**Kick-off: six-axis industrial robot arm for a rental fleet**

A firm that hires out handling cells to press shops and car body plants wants a floor-standing six-axis robot arm, with its stand and a suction gripper for car wings. It will take 3,000 a year. The units change sites often, run in shifts, and are driven by people who did not pay for them.

**Work**
- Carry 165 kg, tool and work together, centred up to 300 mm beyond the tool face and 200 mm off its axis, and hold it in any position.
- Bring the wrist centre 2,400 mm out from the first axis at every height from 850 to 2,100 mm above the floor, all the way round.
- Turn at 105°/s at base, shoulder and elbow, 130°/s in forearm roll and wrist bend, and 210°/s at the tool.
- Repeat within ±0.5 mm.
- Keep hold of an 8 kg panel if the air, the control voltage or one cup fails.

**Hard use**
- Driven into an end stop of base, shoulder or elbow at full motor torque, the arm may lose only bolt-on parts.
- Lifted off its stand and put back, it must return within 1 mm at 2,400 mm reach, so that taught programs still hold.
- Site fitters must be able to change any motor with hand tools and a hoist.
- Metal dust and oil mist: IP54.

**Limits**
- Arm without stand and gripper: 1,400 kg at most, for the fleet's hoists.
- Everything that stands still: within 1,200 × 1,200 mm of floor.

**It must fit**
- The fleet's control cabinets: 200 V three-phase motor supply, 90 V brakes, 5 V encoders, 24 V for the tool.
- Shop air at 6 bar through 8 mm hose.
- Tools to ISO 9409-1-125-6-M10.

**Cost**
Aim for a factory cost of €22,000 a unit without the cabinet. Processes and suppliers are open.

## Design

**What 165 kg does at full stretch**

I take links of 1,075 mm from shoulder to elbow and 1,280 mm from elbow to wrist, with the forearm 225 mm above the elbow axis. The shoulder leans 76° forward. The load then hangs 2,852 mm from the shoulder, which is 165 × 9.81 × 2.852 = 4,600 N m. With the arm's own weight I estimate 10,540 N m at the shoulder (J2) and 4,540 N m at the elbow (J3). The 200 mm side offset adds about 60 N m to each. The wrist bend (J5) and forearm roll (J4) each see 165 × 9.81 × 0.552 = 890 N m from the load, and the tool axis (J6) sees 165 × 9.81 × 0.2 = 320 N m.

**Springs carry more than half of the shoulder's load**

Without help, the J2 motor would need 10,540 / (200 × 0.85) = 62 N m, more than twice what J3 needs. A gas balancer would do, but it loses pressure in a fleet that nobody watches. I choose two nested coil springs in a swinging can, 627 mm behind J2, pulling on a pin 210 mm from the axis. With the arm upright they have no lever. At full reach they give 30.8 kN × 0.209 m = 6,400 N m. The worst position leaves the motor an estimated 4,700 N m. One 30 N m motor then serves J1, J2 and J3.

**Six joints from two motors**

A cycloidal reducer in every joint brings its own angular-contact bearings, which carry the tilting moments. One arc minute at J1 is 0.8 mm at the wrist, so an ordinary planetary box is too loose.

- J2 and J3 run at 200:1. This gives 30 × 200 × 0.85 = 5,100 N m and 3,500 / 200 = 17.5 rpm, or 105°/s. Their peaks are 11,000 and 7,800 N m.
- J1 runs at 90/31 × 67 = 195:1. It is rated at 4,000 N m, with a peak of 11,000, and reaches 108°/s. With about 3,400 kg m² to turn at full stretch (estimate), it needs some 0.6 s to reach speed.
- J4 to J6 use 12 N m motors at 137, 138 and 83:1. They are rated at 1,250, 1,200 and 700 N m, and reach 131, 131 and 216°/s.

The lower arm is clamped to the J2 reducer by 21 M12 and 6 M16 screws. The M12s alone hold 21 × 70 kN × 0.15 × 0.124 m = 27 kN m by friction.

**Keeping the motors out of the wrist**

Three wrist motors weigh 43 kg. At the wrist they would add 43 × 9.81 × 1.28 = 540 N m to J3, and they would be the first thing to hit a press. They stand on the back of the elbow instead, almost above its axis, and drive three concentric shafts of 50, 35 and 20 mm through the forearm. The price is a differential: turning J4 also moves J5 and J6, and the controller must correct for it. Mitre gears turn the two inner drives round the J5 axis. The wrist's fork has a reducer on one side and a thin ball bearing on the other.

**A full circle, with the cables inside it**

Cables laid round the outside of the base would wrap up over a full turn. I set the J1 motor 181.5 mm off the axis and leave the reducer hollow. A pipe of 90 mm bore guards a 32 mm cable trunk, and 0.6 m of trunk takes the 180° each way.

A fixed stop would cost the arm its own width of travel. The turret's dog therefore tips a lever 16° to either side, and the lever lands on a polyurethane pad. At peak torque the dog pushes with 11,000 / 0.336 = 33 kN, and the pad takes 64 kN, about 16 MPa. With the load's weight, J3's pads see 12,400 / 0.229 = 54 kN, or 26 MPa. J2 stops on rubber bumpers.

**Why there is a stand**

On the floor, the wrist would reach only 1,800 mm high at 2,400 mm out. A 580 mm stand shifts the band to 740–2,380 mm. Its column is a 508 × 12.5 mm pipe. Under 20 kN m it tilts by 20 × 10⁶ × 522 / (210,000 × 5.98 × 10⁸) = 0.08 mrad, or 0.2 mm at the wrist. A 324 mm pipe of the same wall would give four times that.

One round and one diamond pin, 632 mm apart, place the arm on the stand. Their play is at most 0.077 mm each.

**Iron, because aluminium saves little**

Aluminium has 0.4 times the stiffness of ductile iron and 0.38 times the density. In the same outline, an equally stiff arm weighs nearly the same and costs more. Welded boxes need long jig work at 3,000 a year. The main links are therefore sand castings in ductile iron. They have draft, openings for the cores, and 3 mm of stock on machined faces. The reducer seats are machined.

Gears are hobbed, case-hardened and ground in 16MnCr5. Long shafts are ground from bright C45 stock. Brackets are laser-cut sheet and the stand is welded S235. Motors, reducers, mitre gears, bearings and seals are bought.

**Cables, air and the panel**

The trunk comes from two sockets on the base, passes up the pipe, and loops past shoulder and elbow under rubber-lined clamps. J1 to J3 get 10 mm² cores for 34 A, and the wrist motors 2.5 mm² for 12 A. Hose and lead go round the wrist in one loose sleeve to a rotary union.

The gripper has four 80 mm cups. At −0.5 bar, three of them pull 3 × 250 = 750 N, against 160 N for an 8 kg panel at 2 g. The air valve is open when dead, and each cup has its own non-return valve.

**Building and mending it**

The J1 reducer goes into the turret, then the pipe and base follow. Next come lower arm, elbow, forearm, wrist and fork, and then the balancer, with a jack screw pushing its rod to the pin. Motors and harness follow. The arm is then set on its stand and gets its gripper last.

Every motor leaves with its pinion or input gear. J1's pinion is 99 mm across and passes its 100 mm bearing seat. The brakes are in the motors, so the arm must be propped first. At J2 a prop is not enough: at full reach the empty arm pulls down with 10,540 − 4,600 = 5,940 N m, the springs lift with 6,400, and the arm would fly up at the fitter. Two M20 bolts therefore lock J2 both ways. They go into threads round the shoulder drum, 18° apart, one on each side of the arm's rear lug. The springs' whole 6,400 N m would put 6,400 / 0.244 = 26 kN on one of them, 13 mm above the drum. That is 107 MPa in shear and about 700 in bending, so they are of class 12.9. The threads are only 22 mm deep, which stops the heads 2 mm beyond the lug's end. In threads of 30 mm a head would meet the lug first, 41 mm above the drum, and its bolt would bend at some 2,000 MPa. The lug has some 1.5° of play each way, or 60 mm at the wrist. The fitter frees J2's brake in short pulses until the lug rests on a bolt, and only then undoes the motor. The bolts are kept in two bosses on top of the drum, and empty bosses show that J2 is locked. No position is more than 10° from one that can be locked. If the motor can't drive there, the fitter moves the forearm with J3 until weight and springs nearly cancel (at full reach they stay 460 N m apart), keeps clear of the arm, and frees J2's brake in short pulses. The J5 and J6 shafts end in sliding couplings behind the wrist, so the J4 reducer comes off without pulling a gear.

**Check against the brief**

- Load: met by calculation, but not yet shown for J2. J2 holds about 4,760 of 5,100 N m, J3 4,600 of 5,100; J4 to J6 have more in hand. The arm's own weight is estimated, and about 6% more would use up J2's margin. Final weights and spring tolerances must show whether it needs a larger motor.
- Reach: met, 2,655 mm at most, and 740–2,380 mm high at 2,400 mm. Full circle: met, ±180°.
- Speeds: met for each axis alone, at the motors' rated speed; J2 and J3 have no margin, and J5 drops to 129°/s when J4 turns against it at full speed. At that speed a 4.5 kW motor gives 4,500 / 367 = 12 N m continuously, and more only for seconds.
- Shifts: motor heat and the life of reducers and springs have still to be worked out.
- Repeatability: to be tested.
- Panel held: met on pull with the panel level. On edge it is missed: on oily sheet (friction 0.1) three cups hold 75 N against a weight of 78, so the gripper needs a ledge. How long the cups hold without air, and peeling after the loss of a corner cup, are to be tested.
- End stops: J1 and J3 met at full torque. The turret's dog sees 33 kN × 41 mm on 48 × 26 mm, or 136 MPa, and the arm's lug 54 kN × 43 mm on 45 × 75 mm, or 92; ductile iron yields from 250. With the load's weight, J2's rubber bumpers see 15,140 / 0.264 = 57 kN, or 29 MPa. They must become polyurethane pads like J1's, and then be tested.
- Return to the stand: met if the joint faces are clean, 0.7 mm at worst from pin play.
- Motor change: met; J2's needs both lock bolts in first.
- IP54: O-rings and lip seals are in place; to be tested once a boot closes the top of the cable pipe, which leads to the sockets' backs.
- Mass: met, 1,210 kg estimated. Floor: met, 1,080 mm square.
- Cabinet, air and tool face: met in voltages, 8 mm hose and six M10 on 125 mm. The buyer must say if the cabinets give 74 A peaks.
- Cost: not costed; to be priced before release. Iron castings, springs in place of a larger J2 drive, and only two motor sizes serve it.

These weak spots stay open:

- At the end of J2's travel the springs see about 720 MPa and keep some 33 mm between coils, where the standard would like over 40. They are therefore wound from 54SiCr6 and preset, but a longer can must give the room.
- The trunk twists 300° per metre, and its thickest cable bears 320, so its life must be tested.
- The wrist hose bends to about 35 mm radius at the end of J4, where 40 is usual; it needs a longer loop.
- A full-speed crash at J1 bends the stop lever, which is then renewed. At the lever's 120 kN the dog sees 490 MPa and yields too, so it must be thicker.
- J4 and J6 have no hard stop. J4 needs one, or it can tear the wrist hose.
- The large reducer seats are drawn with only 0.04 mm of play, so each must be gauged.

design.py (build123d, millimetres) builds the pieces and their assembly, and ends with product, the parts list, where each made piece names the folder of its shop programs. Its other words: bodies: what moves as one, the first standing still; joins: how the copies of a body hold; joints: a tree, each at 0 in the pose drawn; stops: copies that meet at the end of a range; loops: pins that close a linkage; couples: gears, screws, belts and cables; followers: pushed along until they touch; springs: their two ends; order: each copy with the way it comes from, and how far; show: about six seconds of the product at work; stands: false if it is held, hung or bolted down; mounted: what a wall, door or bench holds; pushed: stays until it is moved on; yearly: how many are made in a year; spec: the ratings, loads, sizes and flows of such a product; drives: what moves each axis; tools: tool points with their payload; harnesses: wires and cables with their ends, holds and runs, cut to length. Part 1 of 5:

FILE: design.py
"""Six-axis handling robot, 165 kg, on its riser with a suction gripper."""
import math
from collections import namedtuple
from functools import cache

from build123d import *


# ---------------------------------------------------------------- how sizes are written
# A spot is a place across an axis: (y, z) across X, (x, z) across Y, (x, y) across Z.
# An outline lists corners, a profile (radius, level); a third number rounds that corner.
# A cut runs along its axis from start, where the tool enters, to end; core is the hole that is there before.
Cut = namedtuple("Cut", "name kind axis spots d start end core", defaults=[0])
Sheet = namedtuple("Sheet", "axis start end t path cuts")  # path: the middle of the sheet, across the bends
Gear = namedtuple("Gear", "module teeth start end outside inside key")
Buffer = namedtuple("Buffer", "long wide t screws")
MIDDLE = [(0, 0)]
PITCH = {4: 0.7, 5: 0.8, 6: 1, 8: 1.25, 10: 1.5, 12: 1.75, 14: 1.5, 16: 2, 20: 2.5, 24: 3}


def polar(radius, angle, centre=(0, 0)):
    return (centre[0] + radius * math.cos(math.radians(angle)), centre[1] + radius * math.sin(math.radians(angle)))


def circle(radius, count, first=0, centre=(0, 0)):
    return [polar(radius, first + 360 * k / count, centre) for k in range(count)]


def clusters(radius, count, step, first, groups=3):
    return [polar(radius, first + 360 * g / groups + step * (k - (count - 1) / 2)) for g in range(groups) for k in range(count)]


def mirrored(*spots):
    return [(a * u, b * v) for u, v in spots for a, b in ((1, 1), (-1, 1), (-1, -1), (1, -1))]


def oblong(u0, v0, u1, v1, r=0):
    return [(u0, v0, r), (u1, v0, r), (u1, v1, r), (u0, v1, r)]


def square(side, r=0, centre=(0, 0)):
    return oblong(centre[0] - side / 2, centre[1] - side / 2, centre[0] + side / 2, centre[1] + side / 2, r)


def about(centre, spots):
    return [(centre[0] + u, centre[1] + v) for u, v in spots]


def swung(angle, corners, centre=(0, 0)):
    return [(*polar(v, angle + 90, polar(u, angle, centre)), *r) for u, v, *r in corners]


def radial(angle, inner, outer, low, high, r=0, centre=(0, 0)):
    """A rectangle that lies along a radius, from low to high across it."""
    return swung(angle, oblong(inner, low, outer, high, r), centre)


def both_sides(half):
    return [*half, *[(u, -v, *r) for u, v, *r in reversed(half)]]


# ---------------------------------------------------------------- axes and pose
J2_OUT, J2_UP = 312, 670
LOWER_ARM, ELBOW_OFFSET, FOREARM, FLANGE_OUT = 1075, 225, 1280, 215
# The controller counts J3 from the horizontal, some 360 degrees in all; here it is the angle to the lower arm
RANGE = {"J1": (-180, 180), "J2": (-60, 76), "J3": (-190, 75), "J4": (-360, 360), "J5": (-125, 125), "J6": (-360, 360)}
OVERRUN = 3  # J1, J2 and J3 meet their stops about so far past the range
POSE = {"J1": 71, "J2": -5, "J3": 22, "J4": -244, "J5": 36, "J6": -122}
BASE_TURN = -90
SHOULDER, ELBOW, ARM_AXIS = (J2_OUT, J2_UP), (0, LOWER_ARM), (0, ELBOW_OFFSET)

STOCK = 3  # on machined faces of castings
LEAD = 0.6  # lead-in of seats, spigots and shafts
SHAFT_LEAD, SEAL_LEAD = (0.9, 2), (1.8, 5)  # deep and long, where a bearing or a seal's lip goes on
SLIP, WIDE_SLIP = 0.04, 0.2  # a spigot under its seat: H7/h7 where it centres gears or bearings, and on a cover
TIGHT = 0.008  # k5 on shafts that carry bearings
PRESS = 0.001  # a keyed hub's ground bore under size, as a part of it
SEAT = 0.004  # K6: a seat under its bearing's outer ring; both fits take 9 of the 13 to 28 microns of the smallest C3 clearance
TURNING_SEAT = 0.011  # M6: a seat that turns under the load, where the outer ring would creep
FLOAT = 0.015  # g6 or H7: the ring that slides home, and lets its shaft find its own length
SEAL_PRESS = 0.3  # a lip seal's rubber jacket over its seat
CUP_PRESS = 0.04  # a bush or an end cap over its seat
DRAFT = 1.5
DISC = 80  # the cutter that faces the back of a flange
CORD, GROOVE_DEEP, GROOVE_WIDE = 2.5, 2, 3.4  # every O-ring is squeezed by a fifth
OUTLET, OUTLET_LONG = 14, 10  # DIN 906 plugs, taken out while grease is pumped in
# J1 and J3 stop on polyurethane pads, each bonded to a steel plate; the drive's peak torque puts 16 MPa on one
BUFFERS, BUFFER_PLATE = {"J1": Buffer(80, 50, 25, [(-25, 0), (25, 0)]), "J3": Buffer(70, 30, 30, [(-20, 0), (20, 0)])}, 4


def gland(axis, bore, face, way, spot=(0, 0)):
    """The groove of an O-ring in a flat face."""
    return Cut("O-ring groove", "gland", axis, [spot], bore + CORD - GROOVE_WIDE, face, face + way * GROOVE_DEEP, bore + CORD + GROOVE_WIDE)


def grease_outlet(axis, spot, face, end):
    """A plug's thread, and the drilling that leads on to the grease."""
    return [Cut("grease way", "drill", axis, [spot], OUTLET - PITCH[OUTLET], face, end),
            Cut("grease outlet", "tap", axis, [spot], OUTLET, face, face + math.copysign(OUTLET_LONG + 3, end - face))]


def spigot_gland(axis, seat, middle):
    """The groove of an O-ring round the spigot that goes into this seat."""
    return Cut("O-ring groove", "gland", axis, MIDDLE, seat - 2 * GROOVE_DEEP, middle - GROOVE_WIDE / 2, middle + GROOVE_WIDE / 2, seat + 2 * (CORD - GROOVE_DEEP))


def o_ring_bore(groove):
    return round((groove.d + groove.core) / 2 - CORD)


def clamping(axis, spots, face, back):
    """Holes that bolt a casting to the machine's table, the heads sunk under its joint face."""
    way = math.copysign(1, back - face)
    return [Cut("clamping", "drill", axis, spots, d, face - way * STOCK, end) for d, end in ((17, face + way * 7), (6.6, back + way))]


# ---------------------------------------------------------------- motors, flange face at 0, shaft toward +z
Motor = namedtuple("Motor", "side across length plate pilot holes screw shaft reach key key_top")
BIG = Motor(side=174, across=172, length=228, plate=20, pilot=114.3, holes=200, screw=12, shaft=35, reach=79, key=10, key_top=20.5)
SMALL = Motor(side=130, across=126, length=190, plate=14, pilot=110, holes=145, screw=8, shaft=24, reach=46, key=8, key_top=15)
PILOT_HIGH, COLLAR = 5, 8  # the pilot, and the shaft's shoulder
CAP_PLATE, CAP_HIGH, CAP_ACROSS = 14, 46, 96
BOARD_BACK = 26  # the encoder's board
POWER_BACK, SOCKET_HIGH = 35, 12  # the power socket, from the body's end
BRAKE_BACK = 70  # the main motors' brake socket, from the flange
PLUG_OUT, PLUG_LEG = 9, 40  # the cable leaves so far over the body's radius from the mouth, and from the axis
POWER_PLUG, SIGNAL_PLUG, COUPLING = {BIG: (44, 40), SMALL: (30, 23)}, (18, 12), 8  # body and thread; length of the thread


def motor_holes(motor, centre=(0, 0)):
    return circle(motor.holes / 2, 4, 45, centre)


def motor_gland(motor):
    return gland("Z", round(motor.pilot + 5), 0, -1)


# ---------------------------------------------------------------- gearing
RATIO = {"J1": 67, "J2": 200, "J3": 200, "J4": 47, "J5": 71, "J6": 43}  # of the cycloidal reducers; the slender J6 shaft runs at 1500 rpm, and would whirl at 2100
TEETH = {"J1": (31, 90), "J4": (24, 70), "J5": (32, 62), "J6": (32, 62)}
J1_MODULE, WRIST_MODULE, SIDE_TEETH, BACKLASH = 3, 2, 55, 0.12
J1_CENTRES = J1_MODULE * sum(TEETH["J1"]) / 2
WRIST_CENTRES = WRIST_MODULE * sum(TEETH["J4"]) / 2
SIDE_CENTRES = WRIST_MODULE * SIDE_TEETH
MOTOR_ANGLE = {"J1": 254, "J4": 229, "J5": 135, "J6": 45}
J1_MOTOR = polar(J1_CENTRES, MOTOR_ANGLE["J1"])
WRIST_MOTORS = {j: polar(WRIST_CENTRES, MOTOR_ANGLE[j], ARM_AXIS) for j in ("J4", "J5", "J6")}
Key = namedtuple("Key", "name wide high long seat way")
KEYS = {20: Key("Key", 6, 6, 16, 3.5, 2.8), 35: Key("J5 key", 10, 6, 20, 3.7, 2.4), 50: Key("J4 key", 14, 6, 40, 4, 2.1)}  # DIN 6885 A; the tubes take the low form of its part 3
SLIDING_KEYS = {d: KEYS[d]._replace(name=f"{joint} sliding key", long=25) for joint, d in (("J5", 35), ("J6", 20))}
SHAFT_CLIPS = {20: (1.2, 19, 1.3), 50: (2, 47, 2.15)}  # DIN 471: thickness, and the groove's diameter and width
BORE_CLIPS = {42: (1.75, 44.5, 1.85), 62: (2, 65, 2.15)}  # DIN 472, likewise
BEARINGS = {"6004": (20, 42, 12), "6007": (35, 62, 14), "6804": (20, 32, 7), "6816": (80, 100, 10), "6902": (15, 28, 7),
            "6211 2RS": (55, 100, 21),  # greased for life, as it stands above the J1 grease: 3400 rpm of the 4300 that its seals bear
            "6004 2RS": (20, 42, 12), "6007 2RS": (35, 62, 14), "6010 2RS": (50, 80, 16)}  # the sealed ones keep the grease in the elbow's gearbox
NEEDLE = (40, 47, 18)  # HK4018 RS, its lip toward the outside
NEEDLE_SEAT, NEEDLE_PLAY, PIN_UNDER = NEEDLE[1] - 0.02, 0.025, 0.006  # an N6 seat gives the needles an F8 circle, round an h5 pin
THRUST_WASHER = (40.2, 66, 1.5)
THRUST_BOSS, THRUST_RISE = 72, 2  # each washer lies on a milled boss, which stands so far off its cheek


def hub_bore(d, start, end):
    return [(d * (1 - PRESS) / 2, level) for level in (start, end)]


def seat_for(size):
    return BEARINGS[size][1] - SEAT


def seat_bore(size, start, end):
    return [((BEARINGS[size][1] - TURNING_SEAT) / 2, level) for level in (start, end)]


def clip_groove(size, axis, face, way, spots=MIDDLE):
    """For the circlip that lies on that face of a bearing."""
    _, d, wide = BORE_CLIPS[BEARINGS[size][1]]
    return Cut("circlip groove", "groove", axis, spots, d, face + way * wide, face)


def pinion(joint, module, motor, hub, start, end, length, journal=()):
    tip = module * (TEETH[joint][0] + 2) / 2
    outside = [(hub, COLLAR), *(journal or [(hub, start)]), (tip, start), (tip, end)] + [(hub, end), (hub, length)] * (length > end)
    return Gear(module, TEETH[joint][0], start, end, outside, [(motor.shaft / 2, COLLAR), (motor.shaft / 2, length)], (motor.key, motor.key_top + 0.3))


def key_way(bore):
    key = KEYS[round(bore)]
    return key.wide, round(bore) / 2 + key.way


def wheel(module, teeth, face, hub, inside, keyed=True, collar=()):
    tip = module * (teeth + 2) / 2
    return Gear(module, teeth, *face, [*collar, (tip, face[0]), (tip, face[1]), *hub], inside, key_way(2 * min(inside)[0]) if keyed else None)


# pinions and elbow wheels are measured from their motor's flange
J1_SHOULDER, J1_JOURNAL = 132, (BEARINGS["6211 2RS"][0] + TIGHT) / 2  # the two long pinions have a bearing beside their teeth
GEARS = {
    "J1 pinion": pinion("J1", J1_MODULE, BIG, 26.5, 139, 173, 173, [(26.5, 108), (J1_JOURNAL, 108), (J1_JOURNAL, J1_SHOULDER), (33, J1_SHOULDER), (33, 139)]),
    "J4 pinion": pinion("J4", WRIST_MODULE, SMALL, 20, 82, 104, 104),
    "J5 pinion": pinion("J5", WRIST_MODULE, SMALL, 20, 46, 66, 66),
    "J6 pinion": pinion("J6", WRIST_MODULE, SMALL, 20, 24, 44, 48),
    "Centre gear": wheel(J1_MODULE, TEETH["J1"][1], (0, 30), [], [(56, 0), (56, 14), (105, 14), (105, 30)], keyed=False),
    "J4 wheel": wheel(WRIST_MODULE, TEETH["J4"][1], (83, 103), [(38, 103), (38, 143), (29, 143), (29, 145)], seat_bore("6007 2RS", 76, 97) + hub_bore(50, 97, 145), collar=[(38, 76), (38, 83)]),
    "J5 wheel": wheel(WRIST_MODULE, TEETH["J5"][1], (47, 65), [(28, 65), (28, 79.5), (21.5, 79.5), (21.5, 83)], seat_bore("6004 2RS", 42, 59) + hub_bore(35, 59, 83), collar=[(28, 42), (28, 47)]),
    "J6 wheel": wheel(WRIST_MODULE, TEETH["J6"][1], (25, 41), [(18, 41), (18, 44), (14, 44), (14, 47)], hub_bore(20, 25, 47)),
    "Side gear": wheel(WRIST_MODULE, SIDE_TEETH, (0, 18), [(18, 18), (18, 29), (14, 29), (14, 32)], hub_bore(20, 0, 32)),
}
WASHER_D, WASHER_T = 42, 5  # holds a pinion on its motor
SPINDLE_R = (BEARINGS["6902"][0] + TIGHT) / 2  # on J4 the washer is a spindle, pressed into the pinion's bore
SPINDLE_SHOULDER, SPINDLE_END, SPINDLE_SPIGOT = 8, 16, SMALL.shaft * (1 + PRESS) / 2
SPINDLE_OUTSIDE = [(SPINDLE_SPIGOT, -14), (SPINDLE_SPIGOT, 0), (17, 0), (17, WASHER_T), (9.5, WASHER_T), (9.5, SPINDLE_SHOULDER), (SPINDLE_R, SPINDLE_SHOULDER), (SPINDLE_R, SPINDLE_END)]
SPINDLE_INSIDE = [(4.5, -14), (4.5, SPINDLE_END)]
# mitre gears from their apex: module, teeth, face width, hub, bore. Each hub stops on a shim, where its own thrust keeps it;
# the shim is picked by gauging its seat from the other gear's axis, and sets the gear within 0.05
Mitre = namedtuple("Mitre", "module teeth face hub inside")
SHIM_T = 1
SHIMS = {"Shim": (20.1, 26, SHIM_T), "J5 shim": (35.1, 42, SHIM_T)}
J6_MITRE = Mitre(2.5, 22, 12, [(17, 31), (17, 41)], [((20 - SEAT) / 2, level) for level in (21, 41)])  # 680 MPa on the flanks at rated torque, 970 at the peak
J5_MITRE_PINION = Mitre(2.5, 32, 12, [(28, 44), (28, 76), (22.5, 76), (22.5, 79)], seat_bore("6004", 33, 54) + hub_bore(35, 54, 79))
J5_MITRE_WHEEL = Mitre(2.5, 32, 12, [(22, 44), (22, 57)], hub_bore(20, 33, 57))

# ---------------------------------------------------------------- riser
RISER_HIGH, RISER_PLATE, TOP_T = 580, 30, 28  # the top plate is faced after welding
FLOOR_PLATE_D, COLUMN_D, COLUMN_WALL = 1080, 508, 12.5
ANCHORS, ANCHOR_D = circle(490, 8), 24
TOP_PLATE = oblong(-325, -283, 325, 283, 30)
RISER_HOLE = 440

# ---------------------------------------------------------------- base, from its underside
FOOT = oblong(-315, -282, 315, 282, 25)
FOOT_HIGH, FOOT_SEAT, FOOT_WASHER = 38, 35, (21, 37, 3)
FOOT_HOLES = mirrored((282, 205), (236, 248))  # eight M20
LIFTING_HOLES = mirrored((286, 254))  # M20, for four eyebolts or the fork pockets
# a round pin places the base and a diamond pin clocks it, so their pitch may be 0.1 out; both are captive between blind holes
FOOT_DOWELS, FOOT_DOWEL, FOOT_DOWEL_SUNK, DIAMOND_LAND = [(196, 248), (-196, -248)], (16, 32), 18, 3.5
BASE_PLAN = both_sides([(312, 162, 18), (238, 162, 40), (168, 232, 40), (168, 279, 18), (-168, 279, 18), (-168, 232, 40), (-238, 162, 40), (-312, 162, 18)])
BASE_ROOM = both_sides([(296, 146, 15), (231, 146, 50), (152, 225, 40), (152, 263, 15), (-152, 263, 15), (-152, 225, 40), (-231, 146, 50), (-296, 146, 15)])
BASE_HIGH, BASE_ROOF = 150, 112
BASE_CONE = [(0, 130), (268, 130), (268, 150), (243, 168, 30), (238, 195, 5), (227, 195, 3), (225, 136, 8), (175, 136), (170, 143), (0, 143)]
SOCKET_BOX, SOCKET_BOX_HIGH = oblong(-400, -150, -255, 150, 14), 225
SOCKET_ROOM, SOCKET_WINDOW = oblong(-134, 12, 134, 210, 15), oblong(-112, 35, 112, 190, 15)
PANEL_X, SOCKET_WALL, GASKET_T, GASKET_GAP = -404, -272, 2, 1.6
PANEL_SCREWS = [(y, z) for y in (-128, 128) for z in (25, 112, 200)]
EARTH_INSIDE, EARTH_OUTSIDE, EARTH_WASHER = (50, 136), (-345, 110), (6.4, 11, 1.4)  # the harness's earth bar, and a screw for the cabinet's earth lead
EARTH_BAR, EARTH_BAR_T, EARTH_PITCH, EARTH_SCREWS = oblong(-60, -7, 60, 7), 10, 10, [(-52, 0), (52, 0)]
EARTH_WAYS = [EARTH_PITCH * (k - 3.5) for k in range(8)]
BASE_NOTCH = oblong(-28, -20, 28, 72, 8)
BASE_RECESS, RECESS_FLOOR, BOX_SIDE_HOLES = oblong(-32, 250, 32, 295, 6), 140, [(-365, 45), (-365, 100)]
BASE_SIDE, SIDE_PAD, SIDE_HOLES = 279, oblong(112, 42, 150, 138, 6), [(131, 62), (131, 118)]
# J1 turns a whole circle, so the turret's dog tips a pawl over, from either side, until its buffer lies against the far cheek of its box
# Its bolt lies in both walls of the box: 290 MPa at the drive's peak. In a crash the pawl's neck bends, at 120 kN, before the bolt does, and the pawl is renewed.
PAWL_PIVOT, PAWL_Y, PAWL_T, PAWL_PLAY, PAWL_WALL, PAWL_HALF, PAWL_SWING = (0, 72), -310, 50, 1, 23, 30, 16
PAWL_OUT, PAWL_BOLT, PAWL_BUFFER = PAWL_Y - PAWL_T - 2 * PAWL_PLAY - PAWL_WALL, (24, 90), 95
PAWL_SEAT, PAWL_FACES, PAWL_BOSS = PAWL_OUT + PAWL_BOLT[1], (PAWL_OUT + PAWL_WALL, PAWL_Y), 50
PAWL = both_sides([(200, 21, 3), (169, 12, 12), (142, PAWL_HALF + STOCK, 6), (-PAWL_HALF - STOCK, PAWL_HALF + STOCK, 30)])  # tipped, its head stands square to the dog
PAWL_BOX = swung(90, both_sides([(124, 114, 6), (-42, 68, 14)]), PAWL_PIVOT)
PAWL_POCKET = swung(90, both_sides(swung(PAWL_SWING, [(u, PAWL_HALF + BUFFERS["J1"].t) for u in (160, -40)])), PAWL_PIVOT)
J1_DRAIN, J1_OUTLET = polar(158, 96), (polar(158, 96)[0], 124)  # under the reducer
J1_SEAT, J1_PILOT_D = 140, 220
J1_CARRIER_SCREWS = circle(140, 15, 12)
BASE_CLAMP = (-200, 62)  # x, z of the harness under the base
CLAMP_PITCH, CLAMP_LONG, CLAMP_T = 88, 40, 2
CLAMP_SCREWS = [(0, -CLAMP_PITCH / 2), (0, CLAMP_PITCH / 2)]
TRUNK_D, ARM_BUNDLE_D = 32, 26
# each saddle squeezes two like rubber shells round its bundle; their bell mouths stand 12 beyond the steel
LINERS, LINER_WALL, LINER_LONG, LINER_SQUEEZE = {"Trunk liner": TRUNK_D, "Harness liner": ARM_BUNDLE_D}, 6, 64, 1
BASE_CLAMP_Z = BASE_CLAMP[1] + TRUNK_D / 2 + LINER_WALL
BASE_CUTS = [
    *clamping("Z", mirrored((232, 200)), 0, FOOT_HIGH),
    Cut("underside", "flat", "Z", [(-410, -283), (320, 283)], 0, -STOCK - 1, 0),
    Cut("carrier face", "face", "Z", MIDDLE, 350, J1_SEAT + STOCK + 1, J1_SEAT, 200),
    Cut("carrier pilot", "seat", "Z", MIDDLE, J1_PILOT_D, J1_SEAT, J1_SEAT - 8, 212),
    Cut("carrier screws", "drill", "Z", J1_CARRIER_SCREWS, 17.5, J1_SEAT, BASE_ROOF - 2),
    Cut("carrier screw seats", "sink", "Z", J1_CARRIER_SCREWS, 28, BASE_ROOF - 1, BASE_ROOF + 2),
    Cut("foot seats", "sink", "Z", FOOT_HOLES, 40, FOOT_HIGH + 1, FOOT_SEAT),
    Cut("foot holes", "drill", "Z", FOOT_HOLES, 24, 0, FOOT_HIGH + 2),
    Cut("foot dowels", "ream", "Z", FOOT_DOWELS, FOOT_DOWEL[0], 0, 18),
    Cut("lifting holes", "tap", "Z", LIFTING_HOLES, 20, 0, FOOT_HIGH + 5),
    Cut("pawl faces", "walls", "Z", list(zip((-40, 40), PAWL_FACES)), 0, *[PAWL_PIVOT[1] + side * (PAWL_BOSS / 2 + 2) for side in (-1, 1)]),
    Cut("pawl bolt", "ream", "Y", [PAWL_PIVOT], PAWL_BOLT[0], PAWL_OUT, PAWL_SEAT + 0.5),
    Cut("pawl bolt", "tap", "Y", [PAWL_PIVOT], 20, PAWL_SEAT, PAWL_SEAT + 40),
    Cut("drain", "drill", "Z", [J1_DRAIN], 10, J1_SEAT, J1_OUTLET[1]),
    *grease_outlet("Y", J1_OUTLET, BASE_SIDE, J1_DRAIN[1] - 2),
    *[Cut("equipment holes", "tap", "Y", SIDE_HOLES, 10, s * BASE_SIDE, s * (BASE_SIDE - 9)) for s in (-1, 1)],
    *[Cut("equipment holes", "tap", "Y", BOX_SIDE_HOLES, 8, s * 150, s * 141) for s in (-1, 1)],
    Cut("panel screws", "tap", "X", PANEL_SCREWS, 6, PANEL_X, PANEL_X + 13),
    Cut("earth screws", "tap", "X", about(EARTH_INSIDE, EARTH_SCREWS), 6, SOCKET_WALL, SOCKET_WALL + 11),
    Cut("earth screws", "tap", "Z", [EARTH_OUTSIDE], 6, SOCKET_BOX_HIGH, SOCKET_BOX_HIGH - 11),
    Cut("clamp screws", "tap", "Z", [(BASE_CLAMP[0], s * CLAMP_PITCH / 2) for s in (-1, 1)], 6, BASE_CLAMP_Z, BASE_CLAMP_Z + 14),
]

# ---------------------------------------------------------------- J1 reducer and turret, from the base's underside
J1_FLANGE, J1_FACE, J1_SPIGOT_D = 200, 250, 390
J1_CASE = [(170, 150), (195, 150), (195, J1_FLANGE), (232, J1_FLANGE, 2), (232, J1_FACE), (195 - SLIP / 2, J1_FACE), (195 - SLIP / 2, 272, 1), (170, 272)]
J1_CARRIER = [(52, 134), (110 - SLIP / 2, 134, 1), (110 - SLIP / 2, J1_SEAT), (169.9, J1_SEAT), (169.9, 262), (66, 262), (66, 212), (72, 212), (72, 198), (52, 198)]
CENTRE_GEAR_Z = 294
J1_INPUT = [(52, 198.1), (71.9, 198.1), (71.9, 211.9), (65.9, 211.9), (65.9, 276), (84, 276), (84, CENTRE_GEAR_Z), (56 - SLIP / 2, CENTRE_GEAR_Z), (56 - SLIP / 2, 300), (52, 300)]
J1_CASE_SCREWS, CENTRE_GEAR_SCREWS, PIPE_SCREWS = circle(214, 24, 7.5), circle(72, 6), circle(61, 4, 45)
# the pipe's pilot enters the carrier 10 before its tip meets the seal, which runs on a hardened and ground track
PIPE_R, PIPE_PILOT, PIPE_TOP = 50, J1_CARRIER[0][0] - SLIP / 2, 362
PIPE_OUTSIDE = [(70, 126), (70, 134), (PIPE_PILOT, 134), (PIPE_PILOT, 170), (PIPE_R, 170), (PIPE_R, PIPE_TOP - SEAL_LEAD[1]), (PIPE_R - SEAL_LEAD[0], PIPE_TOP)]
PIPE_INSIDE = [(45, 126), (45, PIPE_TOP)]
PIPE_SEAL, PIPE_SEAL_Z = (100, 120, 12), 334
TABLE = [(0, 247), (236, 247), (238, 253), (273, 253), (275, 255), (275, 271), (272, 274), (236, 274, 10), (236, 330), (0, 330)]
DECK_LOW, DECK = 324, 350
DECK_PLAN = [(-150, -272, 25), (60, -272, 25), (150, -190, 120), (292, -128, 20), (292, 130, 120), (185, 290, 60), (185, 380, 12), (-235, 380, 12), (-290, 60, 80), (-290, -150, 40)]
# an apron carries the deck's edge, under the foot of the plinth, down to the table; its pockets leave ribs 26 thick and more
APRON, APRON_ENDS = [(226, 270), (271, 270), (271, 276, 12), (292, 318, 12), (292, 330), (226, 330)], (-37, 69)
APRON_POCKETS, APRON_POCKET = [-24 + 16 * k for k in range(6)], oblong(-21, 280, 21, 316, 14)
TABLE_RIBS = (86, 102, 118)
DOG, DOG_Z = [(110, 240), (20, 295, 30), (20, 350, 8), (-20, 350, 8), (-20, 295, 30), (-70, 250)], (250, 258, 276)  # underside, parting, top
GEAR_ROOM = [(0, 240), (191, 240), (191, 268), (220, 300), (220, 320), (214, 326), (146, 326), (140, 332), (55, 332), (55, 370), (0, 370)]
J1_MOTOR_Z = 465
PEDESTAL = [(0, 272), (74, 272), (74, DECK - 4), (84, DECK - 4), (84, DECK), (74, DECK + 8, 10), (72, 446), (0, 446)]
PINION_ROOM = [(0, 276), (12, 276), (14, 284), (56, 284), (56, 328), (46, 330), (46, 358), (59, 372), (59, 430), (54, 440), (54, 475), (0, 475)]
J2_MOTOR_Y, DRUM_Y, J2_FACE, J2_SPIGOT_D = -45, 60, 40, 320
DRUM = [(54, -48), (128, -48), (134, -42), (180, -42, 12), (185, -59), (190, -63), (206, -66, 10), (212, -128), (214, -130), (228, -130, 5), (232, DRUM_Y + STOCK, 3), (156, DRUM_Y + STOCK), (156, 10), (204, 10), (210, 4), (210, -16), (204, -22), (120, -22), (114, -16), (54, -16)]
PLINTH = [(64, DECK_LOW), (292, DECK_LOW), (292, 346, 45), (476, 510), (312, 600), (96, 600), (79, 352, 14), (64, 347)]
PLINTH_POCKET = [(100, 352, 20), (262, 352, 60), (438, 508), (312, 600), (116, 600)]
PLINTH_RIBS, PLINTH_FLANK = (150, 215), [(54, 620), (54, 356, 40), (120, 340), (120, 620)]
BUMPER_R, BUMPER_Y, BUMPER_D, BUMPER_T = 264, 15, 50, 12
BUMPER_ANGLES = (-41, 152)
# for a change of the J2 motor, two bolts of class 12.9 in the drum, one on each side of the arm's rear lug, lock J2 both ways; they are kept in bosses on the drum
# their threads in the drum are shallow, so that the heads stay beyond the lug's end and the shanks take the load
LOCK_BOLT, LOCK_ANGLES, LOCK_Y = (20, 70), range(-3, 142, 18), 28
LOCK_BOSSES, LOCK_TOP = [(J2_OUT + x, -96) for x in (-30, 30)], J2_UP + 236
BALANCER_Y, TRUNNION = 198, (-315, J2_UP)
CHEEK_IN, CHEEK_OUT = 158, 184  # from the balancer's axis
OUTER_CHEEK = [(-228, 326), (60, 326), (60, 470, 60), (15, 595, 60), (-270, 712, 80), (-385, 745, 50), (-362, 630, 80), (-245, 470, 100)]
INNER_CHEEK = [(-284, 326), (-95, 326), (-105, 470, 100), (-275, 745, 50), (-385, 715, 50), (-362, 630, 80), (-290, 480, 100)]
CHEEK_WINDOW = oblong(-250, 352, -140, 450, 25)
# a wall behind and a gusset ahead tie the outer cheek to the turret, and ribs under the deck carry it
CHEEK_WALL = [(30, 340), (362, 340), (362, 520), (300, 468, 60), (110, 468, 60), (30, 520)]
CHEEK_GUSSET = [(40, 340), (362, 340), (362, 398), (40, 398)]
DECK_RIBS, DECK_RIB = (-170, -110, -45, 45), [(150, 330), (150, 280), (290, 280, 40), (376, 314, 5), (376, 330)]
CHEEK_PADS = [(-30, 365), (-30, 405), (-212, 360), (-212, 400)]
EDGE_PADS, EDGE_Y = (-112, 26), -277
RIM_ANGLES, RIM_Z = [30 * k + side for k in range(5, 14) for side in (-3, 3)], 263
CAP_D, CAP_T, CAP_SCREWS = 98, 11, circle(36, 4, 45)
PIN_D, PIN_BORE = NEEDLE[0] - PIN_UNDER, NEEDLE[0] + NEEDLE_PLAY
MAST_X, MAST_Y, MAST_Z = -262, -105, 590  # the clamp that ends the J1 twist
MAST_SCREWS = [(MAST_X + 30, MAST_Y + s * 35) for s in (-1, 1)]
GUARD, GUARD_Y, GUARD_T = oblong(-15, DECK + 2, 180, 535, 10), BALANCER_Y + CHEEK_OUT - 3, 6
GUARD_SCREWS, GUARD_CLAMP = [(8, 372), (8, 444), (8, 516)], (140, 440)
CLIP, CLIP_TURN, CLIP_D, CLIP_HIGH, CLIP_REACH = (42, -122), -42, 15, 10.5, 20  # holds the J2 branch
# grease goes in on each reducer's motor side, and out on its output side
J1_INLET, J2_INLET = (-40, 105), polar(152, 20, SHOULDER)


def pin_cuts(name, centre, face, depth, way, bore=PIN_BORE):
    return [Cut(name + " face", "face", "Y", [centre], CAP_D + 4, face + way * (STOCK + 1), face),
            Cut(name + " bore", "seat", "Y", [centre], bore, face, face - way * depth),
            Cut(name + " cap screws", "tap", "Y", about(centre, CAP_SCREWS), 6, face, face - way * 14)]


TURRET_CUTS = [
    Cut("J1 face", "face", "Z", MIDDLE, 480, J1_FACE - STOCK - 1, J1_FACE, 380),
    Cut("J1 case seat", "seat", "Z", MIDDLE, J1_SPIGOT_D, J1_FACE, 274, 382),
    Cut("pipe seal seat", "seat", "Z", MIDDLE, PIPE_SEAL[1], 332, PIPE_SEAL_Z + PIPE_SEAL[2], 110),
    Cut("J1 case screws", "tap", "Z", J1_CASE_SCREWS, 12, J1_FACE, J1_FACE + 23),
    Cut("J1 motor pad", "flat", "Z", about(J1_MOTOR, [(-90, -90), (90, 90)]), 0, J1_MOTOR_Z + STOCK + 1, J1_MOTOR_Z),
    Cut("J1 motor pilot", "seat", "Z", [J1_MOTOR], BIG.pilot, J1_MOTOR_Z, 428, 108),
    Cut("J1 pinion bearing seat", "seat", "Z", [J1_MOTOR], BEARINGS["6211 2RS"][1] + FLOAT, 363, 327, 92),
    Cut("J1 motor screws", "tap", "Z", motor_holes(BIG, J1_MOTOR), 12, J1_MOTOR_Z, J1_MOTOR_Z - 29),
    Cut("J2 motor face", "face", "Y", [SHOULDER], 270, J2_MOTOR_Y - STOCK - 1, J2_MOTOR_Y, 100),
    Cut("J2 motor pilot", "seat", "Y", [SHOULDER], BIG.pilot, J2_MOTOR_Y, -14, 108),
    Cut("J2 motor screws", "tap", "Y", motor_holes(BIG, SHOULDER), 12, J2_MOTOR_Y, J2_MOTOR_Y + 18),
    Cut("drum face", "face", "Y", [SHOULDER], 468, DRUM_Y + STOCK + 1, DRUM_Y, 310),
    Cut("J2 flange recess", "seat", "Y", [SHOULDER], 376, DRUM_Y, J2_FACE, 312),
    Cut("J2 case seat", "seat", "Y", [SHOULDER], J2_SPIGOT_D, J2_FACE, 8, 312),
    Cut("J2 case screws", "tap", "Y", circle(172.5, 24, 7.5, SHOULDER), 12, J2_FACE, J2_FACE - 18),
    Cut("range stop holes", "tap", "Y", circle(212, 20, 9, SHOULDER), 12, DRUM_Y, DRUM_Y - 20),
    Cut("lock bolts' place", "tap", "Z", LOCK_BOSSES, LOCK_BOLT[0], LOCK_TOP, LOCK_TOP - 33),
    *pin_cuts("outer trunnion", TRUNNION, BALANCER_Y + CHEEK_OUT, 28, 1),
    *pin_cuts("inner trunnion", TRUNNION, BALANCER_Y - CHEEK_OUT, 28, -1),
    Cut("thrust faces", "walls", "Z", [(TRUNNION[0] + s * 52, BALANCER_Y + s * CHEEK_IN) for s in (-1, 1)], 0, J2_UP + 38, J2_UP - 38),
    Cut("equipment holes", "tap", "Y", [(-82, 530), (-132, 530), (-55, 470), (-55, 448)], 10, BALANCER_Y + CHEEK_OUT + 1, BALANCER_Y + CHEEK_OUT - 14),
    Cut("clip screw", "tap", "Z", [polar(CLIP_REACH, CLIP_TURN + 90, CLIP)], 6, DECK, DECK - 10),
    Cut("mast screws", "tap", "Z", MAST_SCREWS, 8, DECK, DECK - 17),
    Cut("guard screws", "tap", "Y", GUARD_SCREWS, 8, GUARD_Y, GUARD_Y - 15),
    Cut("J1 grease inlet", "tap", "Z", [J1_INLET], 6, DECK, 330),
    Cut("J2 grease inlet", "tap", "Y", [J2_INLET], 6, -42, -20),
    Cut("bracket holes", "tap", "Y", CHEEK_PADS, 6, BALANCER_Y + CHEEK_OUT + 1, GUARD_Y - 8),
    Cut("bracket holes", "tap", "Y", [(x + 20 * k, (DECK_LOW + DECK) / 2) for x in EDGE_PADS for k in (-1, 0, 1)], 8, EDGE_Y, EDGE_Y + 14),
    Cut("table holes", "tap", "Z", [polar(258, angle) for angle in range(195, 315, 15)], 8, TABLE[2][1], TABLE[6][1] + 3),
    Cut("lifting holes", "tap", "Z", [(-256, -10), (130, 300), (245, 140), (50, -248)], 16, DECK, DECK_LOW - 4),  # for four eyebolts
]

# ---------------------------------------------------------------- J2 and J3 reducers, along y from the arm's middle plane
J2_FLANGE, J2_OUTPUT, J2_CARRIER_D = 70, 96, 280
J2_CASE = [(140, -12), (160 - SLIP / 2, -12, 1), (160 - SLIP / 2, J2_FACE), (185, J2_FACE), (185, J2_FLANGE, 1), (160, J2_FLANGE), (160, 85), (140, 85)]
J2_CARRIER = [(29, -8), (140 - WIDE_SLIP / 2, -8), (140 - WIDE_SLIP / 2, 86), (140 - SLIP / 2, 86), (140 - SLIP / 2, J2_OUTPUT, 1), (29, J2_OUTPUT)]
J2_CASE_SCREWS, J2_SMALL, J2_LARGE = circle(172.5, 24, 7.5), clusters(124, 7, 11, 0), clusters(95, 2, 19, 0)
J3_MOTOR_Y, J3_FACE, J3_FLANGE, J3_OUTPUT, J3_SPIGOT_D, J3_CARRIER_D = 55, 138, 163, 190, 284, 250
J3_CASE = [(125, 86), (142 - SLIP / 2, 86, 1), (142 - SLIP / 2, J3_FACE), (162.5, J3_FACE), (162.5, J3_FLANGE, 1), (141, J3_FLANGE), (141, 179), (125, 179)]
J3_CARRIER = [(29, 90), (125 - WIDE_SLIP / 2, 90), (125 - WIDE_SLIP / 2, 180), (125 - SLIP / 2, 180), (125 - SLIP / 2, J3_OUTPUT, 1), (29, J3_OUTPUT)]
J3_CASE_SCREWS, J3_SMALL, J3_LARGE = circle(152, 16, 11.25), clusters(104, 6, 13, 30), clusters(76, 2, 23, 30)
J2_DOWEL, J3_DOWEL, ARM_DOWEL = polar(124, 60), polar(104, 90), (12, 24)  # clock the arm on its carriers
INPUT_GEAR = [(17.5, COLLAR), (28, COLLAR), (28, 100), (4.5, 100), (4.5, 81), (17.5, 81)]

# ---------------------------------------------------------------- lower arm, from J2
ARM_PARTING, ARM_WALL = 200, 10
# z, rear x, front x, inner y, outer y, inner and outer edge radius
ARM_ROWS = [(0, -172, 174, 93, 211, 14, 8), (100, -150, 166, 93, 234, 14, 16), (190, -106, 156, 92, 256, 20, 24), (290, -78, 150, 66, 274, 26, 26),
            (400, -67, 147, 73, 288, 28, 26), (500, -64, 146, 90, 296, 28, 26), (600, -64, 146, 114, 299, 28, 26), (700, -64, 146, 143, 300, 28, 26),
            (800, -73, 146, 163, 298, 24, 26), (890, -104, 148, 184, 290, 12, 24), (980, -140, 153, 187, 278, 9, 20), (LOWER_ARM, -158, 158, 187, 270, 9, 16)]
ARM_ROOM = [(z, rear + ARM_WALL, front - ARM_WALL, inner + ARM_WALL, outer - ARM_WALL, 16, 16) for z, rear, front, inner, outer, *_ in ARM_ROWS[1:-1]]
J2_DISC_Y, J3_DISC_Y = 88, 182
J2_DISC = [(0, J2_OUTPUT - STOCK), (134, J2_OUTPUT - STOCK), (136, J2_DISC_Y - STOCK), (182, J2_DISC_Y - STOCK), (186, ARM_PARTING), (184, 220, 14), (0, 220)]
J3_DISC = [(0, J3_OUTPUT - STOCK - 1), (119, J3_OUTPUT - STOCK - 1), (121, J3_DISC_Y - STOCK), (168, J3_DISC_Y - STOCK), (169, ARM_PARTING), (166, 282, 22), (0, 282)]
J2_DISH = [(0, 160), (24, 160, 6), (28, 193, 4), (150, 193, 3), (156, 330), (0, 330)]
J3_DISH = [(0, 244), (26, 244, 6), (30, 277, 3), (138, 277), (200, 330), (0, 330)]
GREASE_ROOMS = {(0, 0): (J2_DISC_Y, 142), ELBOW: (J3_DISC_Y, 226)}
J2_FLOOR, J3_FLOOR = 135, 229  # where the screws bear
J2_POCKET, J3_POCKET, SPOKE = (50, 144), (50, 130), 26
PIN = (-210, 0)
CLEVIS = [(-60, 290), (-110, 130, 200), (-290, 22, 50), (-235, -58, 50), (-125, -125), (-60, -60)]
CLEVIS_IN, CLEVIS_OUT, EYE_WIDE, EYE_R = 140, 272, 40, 42
CLEVIS_GAP = (BALANCER_Y - EYE_WIDE / 2 - 2, BALANCER_Y + EYE_WIDE / 2 + 2)
CLEVIS_CORE = (CLEVIS_GAP[0] - THRUST_RISE, CLEVIS_GAP[1] + THRUST_RISE)
PIN_STEP, CLEVIS_BOSS = 18, 54  # the eye's washers lie on the pin's shoulder, and on a boss that is faced through the shoulder's bore
EYE_ROOM = oblong(PIN[0] - 60, -110, PIN[0] + EYE_R + 7, 110)  # for the eye's swing through the whole of J2
LUGS = [(47, 31, 286, 150), (82, 24, 280, 110)]  # angle, half width, outer radius, outer y
# a lug on the elbow, with a buffer on each flank, swings between two lugs on the arm's inner face
J3_STOP_ANGLE, J3_STOP_HALF, J3_STOP_Y, BUFFER_R = 39, 11.5, (142, 172), 229
J3_LUGS = [J3_STOP_ANGLE + side * (J3_STOP_HALF + OVERRUN) - limit for side, limit in zip((1, -1), RANGE["J3"])]
J3_LUG, J3_LUG_T, J3_RIB_Y = (191, 266), 45, 150
J2_OUTLET, J3_OUTLET = polar(44, 60), polar(44, 90, ELBOW)
TRACK_X, TRACK_Y, TRACK = 40, 304, (235, 790)
ARM_CLAMPS = (275, 745)
COVER = oblong(TRACK_X - 76, 375, TRACK_X + 76, 630, 10)
COVER_Y, COVER_T = TRACK_Y + 36, 2
COVER_SCREWS = about((TRACK_X, 502), mirrored((62, 108)))
CORE_HOLES, CORE_HOLE_D = [(TRACK_X, 420), (TRACK_X, 585)], 76
ARM_BOSSES = [(x, z, 312) for x in (-50, 132) for z in (350, 658)] + [(x, 880, 300) for x in (-72, 120)]
INNER_BOSSES, INNER_BOSS_Y, J2_RIM_HOLES = [(-10, 290), (70, 290)], 64, [polar(161, angle) for angle in (-25, -97)]
LOWER_ARM_CUTS = [
    Cut("J2 rim", "face", "Y", MIDDLE, 372, J2_DISC_Y - STOCK - 1, J2_DISC_Y, 266),
    Cut("J2 carrier seat", "seat", "Y", MIDDLE, J2_CARRIER_D, J2_DISC_Y, J2_OUTPUT),
    Cut("J3 rim", "face", "Y", [ELBOW], 342, J3_DISC_Y - STOCK - 1, J3_DISC_Y, 236),
    Cut("J3 carrier seat", "seat", "Y", [ELBOW], J3_CARRIER_D, J3_DISC_Y, J3_OUTPUT),
    Cut("J2 M12 holes", "drill", "Y", J2_SMALL, 13.5, J2_OUTPUT, J2_FLOOR + 4),
    Cut("J2 M16 holes", "drill", "Y", J2_LARGE, 17.5, J2_OUTPUT, J2_FLOOR + 4),
    Cut("J3 M10 holes", "drill", "Y", about(ELBOW, J3_SMALL), 11, J3_OUTPUT, J3_FLOOR + 4),
    Cut("J3 M16 holes", "drill", "Y", about(ELBOW, J3_LARGE), 17.5, J3_OUTPUT, J3_FLOOR + 4),
    Cut("J2 M12 seats", "sink", "Y", J2_SMALL, 20, J2_FLOOR + 4, J2_FLOOR),
    Cut("J2 M16 seats", "sink", "Y", J2_LARGE, 26, J2_FLOOR + 4, J2_FLOOR),
    Cut("J3 M10 seats", "sink", "Y", about(ELBOW, J3_SMALL), 20, J3_FLOOR + 4, J3_FLOOR),
    Cut("J3 M16 seats", "sink", "Y", about(ELBOW, J3_LARGE), 26, J3_FLOOR + 4, J3_FLOOR),
    Cut("dowel", "ream", "Y", [J2_DOWEL], ARM_DOWEL[0], J2_OUTPUT, J2_OUTPUT + 12),
    Cut("dowel", "ream", "Y", about(ELBOW, [J3_DOWEL]), ARM_DOWEL[0], J3_OUTPUT, J3_OUTPUT + 12),
    *grease_outlet("Y", J2_OUTLET, J2_DISH[2][1], J2_DISC_Y + 26),
    *grease_outlet("Y", J3_OUTLET, J3_DISH[2][1], J3_DISC_Y + 26),
    *pin_cuts("balancer pin", PIN, CLEVIS_OUT, CLEVIS_OUT - CLEVIS_GAP[0], 1, PIN_BORE + PIN_STEP),
    Cut("balancer pin tip bore", "seat", "Y", [PIN], PIN_BORE, CLEVIS_GAP[0], CLEVIS_IN - 2),
    Cut("bracket holes", "tap", "Y", [(TRACK_X + s * CLAMP_PITCH / 2, z) for z in (325, 350, 660, 685) for s in (-1, 1)], 6, TRACK_Y, TRACK_Y - 8),
    Cut("cover rails", "flat", "Y", [COVER[0][:2], COVER[2][:2]], 0, COVER_Y + STOCK + 1, COVER_Y),
    Cut("cover screws", "tap", "Y", COVER_SCREWS, 6, COVER_Y, COVER_Y - 14),
    Cut("clamp screws", "tap", "Y", [(TRACK_X + s * CLAMP_PITCH / 2, z) for z in ARM_CLAMPS for s in (-1, 1)], 6, TRACK_Y, TRACK_Y - 13),
    *[Cut("equipment boss", "tap", "Y", [(x, z)], 10, y, y - 15) for x, z, y in ARM_BOSSES],
    Cut("equipment boss", "tap", "Y", INNER_BOSSES, 8, INNER_BOSS_Y, INNER_BOSS_Y + 15),
    Cut("rim holes", "tap", "Y", J2_RIM_HOLES, 10, J2_DISC[-1][1], J2_DISC[-1][1] - 15),
]

# ---------------------------------------------------------------- balancer: the can from its trunnions, the rod from its pin
CAN_MOUTH, CAN_SEAT_D, CAN_BOSS, BOSS_DEEP = 310, 268, 156, 20
CAN = [(0, -240), (140, -237, 36), (140, CAN_MOUTH + STOCK), (131, CAN_MOUTH + STOCK), (131, -224, 22), (0, -227)]
CAN_FLANGE = square(290, 70)
CAN_END, CAN_COVER_D, CAN_COVER_SCREWS = -243, 180, circle(78, 4)
CAN_SCREWS = mirrored((124, 88), (88, 124))
DRAW_BOLTS = circle(161, 4, 45)  # for the rods that draw the can and its lid together against the springs
CAN_CUTS = [
    *clamping("X", DRAW_BOLTS, CAN_MOUTH, CAN_MOUTH - 38),
    Cut("mouth", "face", "X", MIDDLE, 360, CAN_MOUTH + STOCK + 1, CAN_MOUTH, 258),
    Cut("cover seat", "seat", "X", MIDDLE, CAN_SEAT_D, CAN_MOUTH, CAN_MOUTH - 8, 262),
    Cut("cover screws", "tap", "X", CAN_SCREWS, 12, CAN_MOUTH, CAN_MOUTH - 25),
    Cut("jack hole", "tap", "X", MIDDLE, 12, CAN_END, CAN[-1][1] + 4),  # vents the can; a screw in it pushes the rod out to meet its pin
    Cut("end cover screws", "tap", "X", CAN_COVER_SCREWS, 6, CAN_END, CAN_END + 12),
    *[Cut("boss face", "face", "Y", MIDDLE, 100, s * (CAN_BOSS + STOCK + 1), s * CAN_BOSS) for s in (-1, 1)],
    *[Cut("bearing seat", "seat", "Y", MIDDLE, NEEDLE_SEAT, s * CAN_BOSS, s * (CAN_BOSS - BOSS_DEEP)) for s in (-1, 1)],
    Cut("lifting hole", "tap", "Z", [(CAN_MOUTH - 22, 0)], 10, CAN_FLANGE[2][1], 128),
]
SPRINGS = {"Outer spring": (248, 25, 8.75), "Inner spring": (182, 19, 12)}  # outside, wire, active coils; 8 apart, and 7 from the can; 54SiCr6, preset
SPRING_FREE = 765  # together 67 N/mm: 17.9 kN upright and 30.8 kN stretched out
SPRING_HUB, SPRING_RING, RING_HIGH = 142, (185, 196), 20  # on lid and piston, a hub centres the inner spring and a ring the outer
LID_FACE, SPRING_SEAT = 328, 304
BUSH = (40, 50, 40)
LID_NOSE = SPRING_SEAT - RING_HIGH


def cast_seats(seat, way):
    """The hub and the ring as cast, from the axis outward."""
    top, floor, hub, (bore, rim) = seat + way * (RING_HIGH + STOCK), seat + way * STOCK, SPRING_HUB / 2, (d / 2 for d in SPRING_RING)
    return [(0, top), (hub + 2, top, 2), (hub + STOCK, floor, 2), (bore - STOCK, floor, 2), (bore - 2, top, 2), (rim + 2, top, 2), (rim + STOCK, floor, 2)]


LID_HUB = [*cast_seats(SPRING_SEAT, -1), (CAN_SEAT_D / 2 + 2, SPRING_SEAT - STOCK), (CAN_SEAT_D / 2 + 3, CAN_MOUTH), (0, CAN_MOUTH)]
LID_CUTS = [
    *clamping("X", DRAW_BOLTS, CAN_MOUTH, LID_FACE + 2),
    Cut("spigot", "spigot", "X", MIDDLE, CAN_SEAT_D - WIDE_SLIP, SPRING_SEAT, CAN_MOUTH, 360),
    Cut("hub", "face", "X", MIDDLE, SPRING_RING[1] + 8, LID_NOSE - STOCK - 1, LID_NOSE),
    Cut("inner spring seat", "trough", "X", MIDDLE, SPRING_HUB, LID_NOSE, SPRING_SEAT, SPRING_RING[0]),
    Cut("outer spring seat", "trough", "X", MIDDLE, SPRING_RING[1], LID_NOSE, SPRING_SEAT, CAN_SEAT_D + 8),
    Cut("bush seat", "seat", "X", MIDDLE, BUSH[1], LID_NOSE, LID_NOSE + BUSH[2]),
    Cut("rod hole", "sink", "X", MIDDLE, 42, LID_NOSE + BUSH[2], LID_FACE + 2.6),
    Cut("screw holes", "drill", "X", CAN_SCREWS, 13.5, LID_FACE, CAN_MOUTH - 1),
    Cut("screw seats", "sink", "X", CAN_SCREWS, 22, LID_FACE + 3, LID_FACE),
]
ROD_D, ROD_START, PISTON_FACE, PISTON_BACK = 40, -74, -609, -625
ROD_END = PISTON_FACE + RING_HIGH
PISTON_OUTSIDE = [(124, PISTON_BACK), (124, PISTON_FACE), (SPRING_RING[1] / 2, PISTON_FACE), (SPRING_RING[1] / 2, ROD_END)]
PISTON_SEAT = PISTON_BACK + 10
PISTON_INSIDE = [(16.5, PISTON_BACK), (16.5, PISTON_SEAT), (10.5, PISTON_SEAT), (10.5, ROD_END)]
PISTON_CUTS = [*clamping("Z", circle(50, 4), ROD_END, PISTON_BACK),
               Cut("inner spring seat", "trough", "Z", MIDDLE, SPRING_HUB, ROD_END, PISTON_FACE, SPRING_RING[0])]
STUD_D, STUD_LONG, STUD_IN_EYE, ROD_FLATS = 24, 70, 31, 36  # the stud's stress swings 18 MPa each way; the flats let it be tightened to 500 N m

EYE = both_sides([(EYE_R, EYE_R, EYE_R - 1), (-22, EYE_R, 30), (ROD_START - STOCK, 20, 3)])
EYE_CUTS = [
    *[Cut("thrust face", "flat", "Y", [(ROD_START - STOCK - 1, -EYE_R - 1), (EYE_R + 1, EYE_R + 1)], 0, s * (EYE_WIDE / 2 + STOCK + 1), s * EYE_WIDE / 2) for s in (-1, 1)],
    Cut("bearing seat", "seat", "Y", MIDDLE, NEEDLE_SEAT, EYE_WIDE / 2, -EYE_WIDE / 2 - 1),
    Cut("shoulder", "flat", "X", [(-21, -24), (21, 24)], 0, ROD_START - STOCK - 1, ROD_START),
    Cut("stud", "tap", "X", MIDDLE, STUD_D, ROD_START, ROD_START + STUD_IN_EYE + 1),
]
ROD_CUTS = [Cut("stud", "tap", "X", MIDDLE, STUD_D, ROD_START, ROD_START - 45), Cut("piston screw", "tap", "X", MIDDLE, 20, ROD_END, ROD_END + 40),
            *[Cut("spanner flat", "flat", "Z", [(ROD_START - 14, -24), (ROD_START + 10, 24)], 0, s * (ROD_D / 2 + 1), s * ROD_FLATS / 2) for s in (-1, 1)]]

# ---------------------------------------------------------------- elbow housing and forearm, from J3
MOTOR_FACE, ELBOW_FRONT, FOREARM_START, ELBOW_HALF, ELBOW_TOP = 105, 246, 255, 134, 360
GEARBOX = [(MOTOR_FACE + 6, -138, 14), (ELBOW_FRONT, -85, 14), (ELBOW_FRONT, ELBOW_TOP, 14), (MOTOR_FACE + 6, ELBOW_TOP, 14)]
MOTOR_PLATE = [(-138, 86, 8), (6, 86, 8), (6, 224, 8), (138, 224, 8), (138, 364, 12), (-138, 364, 12)]
MOTOR_WALL = 21  # screw holes end blind in the walls of all grease rooms
GEARBOX_ROOM = [(-122, 96, 40), (30, 96, 20), (50, 172, 30), (122, 172, 20), (122, 348, 40), (-122, 348, 40)]
ELBOW_DRUM = [(54, J3_MOTOR_Y + 4), (160, J3_MOTOR_Y + 4, 16), (164, 112, 8), (186, 116, 5), (186, 150 + STOCK), (138, 150 + STOCK), (138, 108), (146, 104), (146, 78, 6), (120, 78), (114, 84), (54, 84)]
ELBOW_WEB = [(10, -158), (215, -92, 10), (215, 200, 10), (60, 150)]
ELBOW_WINDOW, ELBOW_CABLE_WAY = oblong(-104, -52, 36, 66, 12), oblong(-116, -40, -20, 55, 12)
ELBOW_PANEL, PANEL_T = oblong(-124, -70, 56, 84, 8), 4
ELBOW_PANEL_SCREWS = about((-34, 7), mirrored((80, 67)))
FOREARM_SCREWS, FOREARM_SPIGOT_D = circle(112, 12, 15), 160
ELBOW_CLAMP = (180, 100)
ELBOW_EARS, EAR_R = (82, 140), 197
ELBOW_GUARD, ELBOW_GUARD_SCREWS = oblong(130, 245, 235, 350, 5), [(150, 338), (215, 338)]
GEARBOX_INLET, J3_INLET = (180, 250), polar(125, 250)
GEARBOX_OUTLET = (180, 160)
SPINDLE_BEARING_X = MOTOR_FACE + GEARS["J4 pinion"].end + SPINDLE_SHOULDER
J3_STOP = both_sides([(*polar(r, J3_STOP_HALF), 3) for r in (BUFFER_R + 37, BUFFER_R - 35)])
FOREARM_GLAND = gland("X", 176, FOREARM_START, -1, ARM_AXIS)
ELBOW_CUTS = [
    Cut("wrist motor face", "flat", "X", [(-142, 82), (10, 368)], 0, MOTOR_FACE - STOCK - 1, MOTOR_FACE),
    Cut("wrist motor face", "flat", "X", [(-10, 220), (142, 368)], 0, MOTOR_FACE - STOCK - 1, MOTOR_FACE),
    Cut("wrist motor pilots", "seat", "X", list(WRIST_MOTORS.values()), SMALL.pilot, MOTOR_FACE, MOTOR_FACE + MOTOR_WALL + 1, 102),
    Cut("wrist motor screws", "tap", "X", [s for c in WRIST_MOTORS.values() for s in motor_holes(SMALL, c)], 8, MOTOR_FACE, MOTOR_FACE + 13),
    Cut("forearm face", "face", "X", [ARM_AXIS], 270, FOREARM_START + STOCK + 1, FOREARM_START, 150),
    Cut("forearm seat", "seat", "X", [ARM_AXIS], FOREARM_SPIGOT_D, FOREARM_START, 240, 152),
    Cut("spindle bearing seat", "seat", "X", [WRIST_MOTORS["J4"]], BEARINGS["6902"][1] + FLOAT, SPINDLE_BEARING_X - 1, SPINDLE_BEARING_X + 9),
    Cut("spindle screw room", "sink", "X", [WRIST_MOTORS["J4"]], 18, SPINDLE_BEARING_X + 9, SPINDLE_BEARING_X + 18),
    Cut("forearm screws", "tap", "X", about(ARM_AXIS, FOREARM_SCREWS), 12, FOREARM_START, FOREARM_START - 16),
    Cut("J3 drum face", "face", "Y", MIDDLE, 376, 150 + STOCK + 1, 150, 274),
    Cut("J3 flange recess", "seat", "Y", MIDDLE, 328, 150, J3_FACE, 276),
    Cut("J3 case seat", "seat", "Y", MIDDLE, J3_SPIGOT_D, J3_FACE, 103, 276),
    Cut("J3 case screws", "tap", "Y", J3_CASE_SCREWS, 12, J3_FACE, J3_FACE - 23),
    Cut("range stop holes", "tap", "Y", circle(175, 18, 10), 8, 150, 135),
    Cut("stop lug", "face", "Y", [polar(BUFFER_R, J3_STOP_ANGLE)], 128, J3_STOP_Y[1] + STOCK + 1, J3_STOP_Y[1]),
    Cut("ear holes", "tap", "Y", [polar(EAR_R, angle) for angle in ELBOW_EARS], 8, 136, 115),
    Cut("guard screws", "tap", "Y", ELBOW_GUARD_SCREWS, 6, ELBOW_HALF, ELBOW_HALF - 11),
    Cut("J3 motor pilot", "seat", "Y", MIDDLE, BIG.pilot, 84, J3_MOTOR_Y - 4, 108),
    Cut("clamping", "drill", "Y", [polar(179, angle) for angle in (80, 140, 200, 260)], 6.6, 150, 112),
    Cut("J3 motor screws", "tap", "Y", motor_holes(BIG), 12, J3_MOTOR_Y, J3_MOTOR_Y + 18),
    Cut("J3 motor pad", "flat", "Y", [(-86, -85), (86, 85)], 0, J3_MOTOR_Y - STOCK - 1, J3_MOTOR_Y),
    Cut("panel screws", "tap", "X", ELBOW_PANEL_SCREWS, 6, ELBOW_FRONT, ELBOW_FRONT - 14),
    Cut("clamp screws", "tap", "Z", about(ELBOW_CLAMP, [(s * CLAMP_PITCH / 2, 0) for s in (-1, 1)]), 6, ELBOW_TOP, ELBOW_TOP - 8),
    Cut("gearbox grease inlet", "tap", "Y", [GEARBOX_INLET], 6, -ELBOW_HALF, -ELBOW_HALF + 14),
    Cut("J3 grease inlet", "tap", "Y", [J3_INLET], 6, J3_MOTOR_Y + 4, 80),
    Cut("grease outlet", "tap", "Y", [GEARBOX_OUTLET], OUTLET, -ELBOW_HALF, -ELBOW_HALF + 16),
    FOREARM_GLAND,
]
J4_FACE, J4_FLANGE, J4_OUTPUT, J4_SPIGOT_D = 970, 985, 1034, 180
FOREARM_FLANGE, FOREARM_NOSE = FOREARM_START + 22, FOREARM_START - 8
FOREARM_PROFILE = [(34, FOREARM_NOSE - STOCK), (84, FOREARM_NOSE - STOCK), (84, FOREARM_START - STOCK), (129, FOREARM_START - STOCK), (129, FOREARM_FLANGE + 2.5, 2), (98, FOREARM_FLANGE + STOCK, 8),
                   (83, 312, 30), (83, 328, 6), (87, 334, 6), (87, 342, 4), (81, 350, 10), (76, 785), (76, 852, 10), (82, 860, 4), (82, 870, 4), (77, 878, 10), (77, 905, 25), (100, 936, 30), (122, 944, 6), (122, J4_FACE + STOCK),
                   (86, J4_FACE + STOCK), (86, 940, 6), (64, 928, 8), (63, 900, 4), (32, 900), (32, 886), (67, 886, 8), (66, 850), (71, 350), (71, 274, 10), (34, 274)]
SHAFT_SEAL, SHAFT_SEAL_X = (50, 72, 8), 890  # keeps the wrist's grease out of the forearm; it passes the key seat on a fitting sleeve
FOREARM_OUTLET, OUTLET_Y = (918, 0), -78
FOREARM_PADS, PAD_TOP = (450, 760), 96
PAD_SCREWS = [(x, y) for x in FOREARM_PADS for y in (-20, 20)]
J4_CASE_SCREWS, J4_CARRIER_SCREWS = circle(111, 12, 15), circle(68, 12, 15)
J4_BEARING_X = MOTOR_FACE + GEARS["J4 wheel"].inside[-1][1]
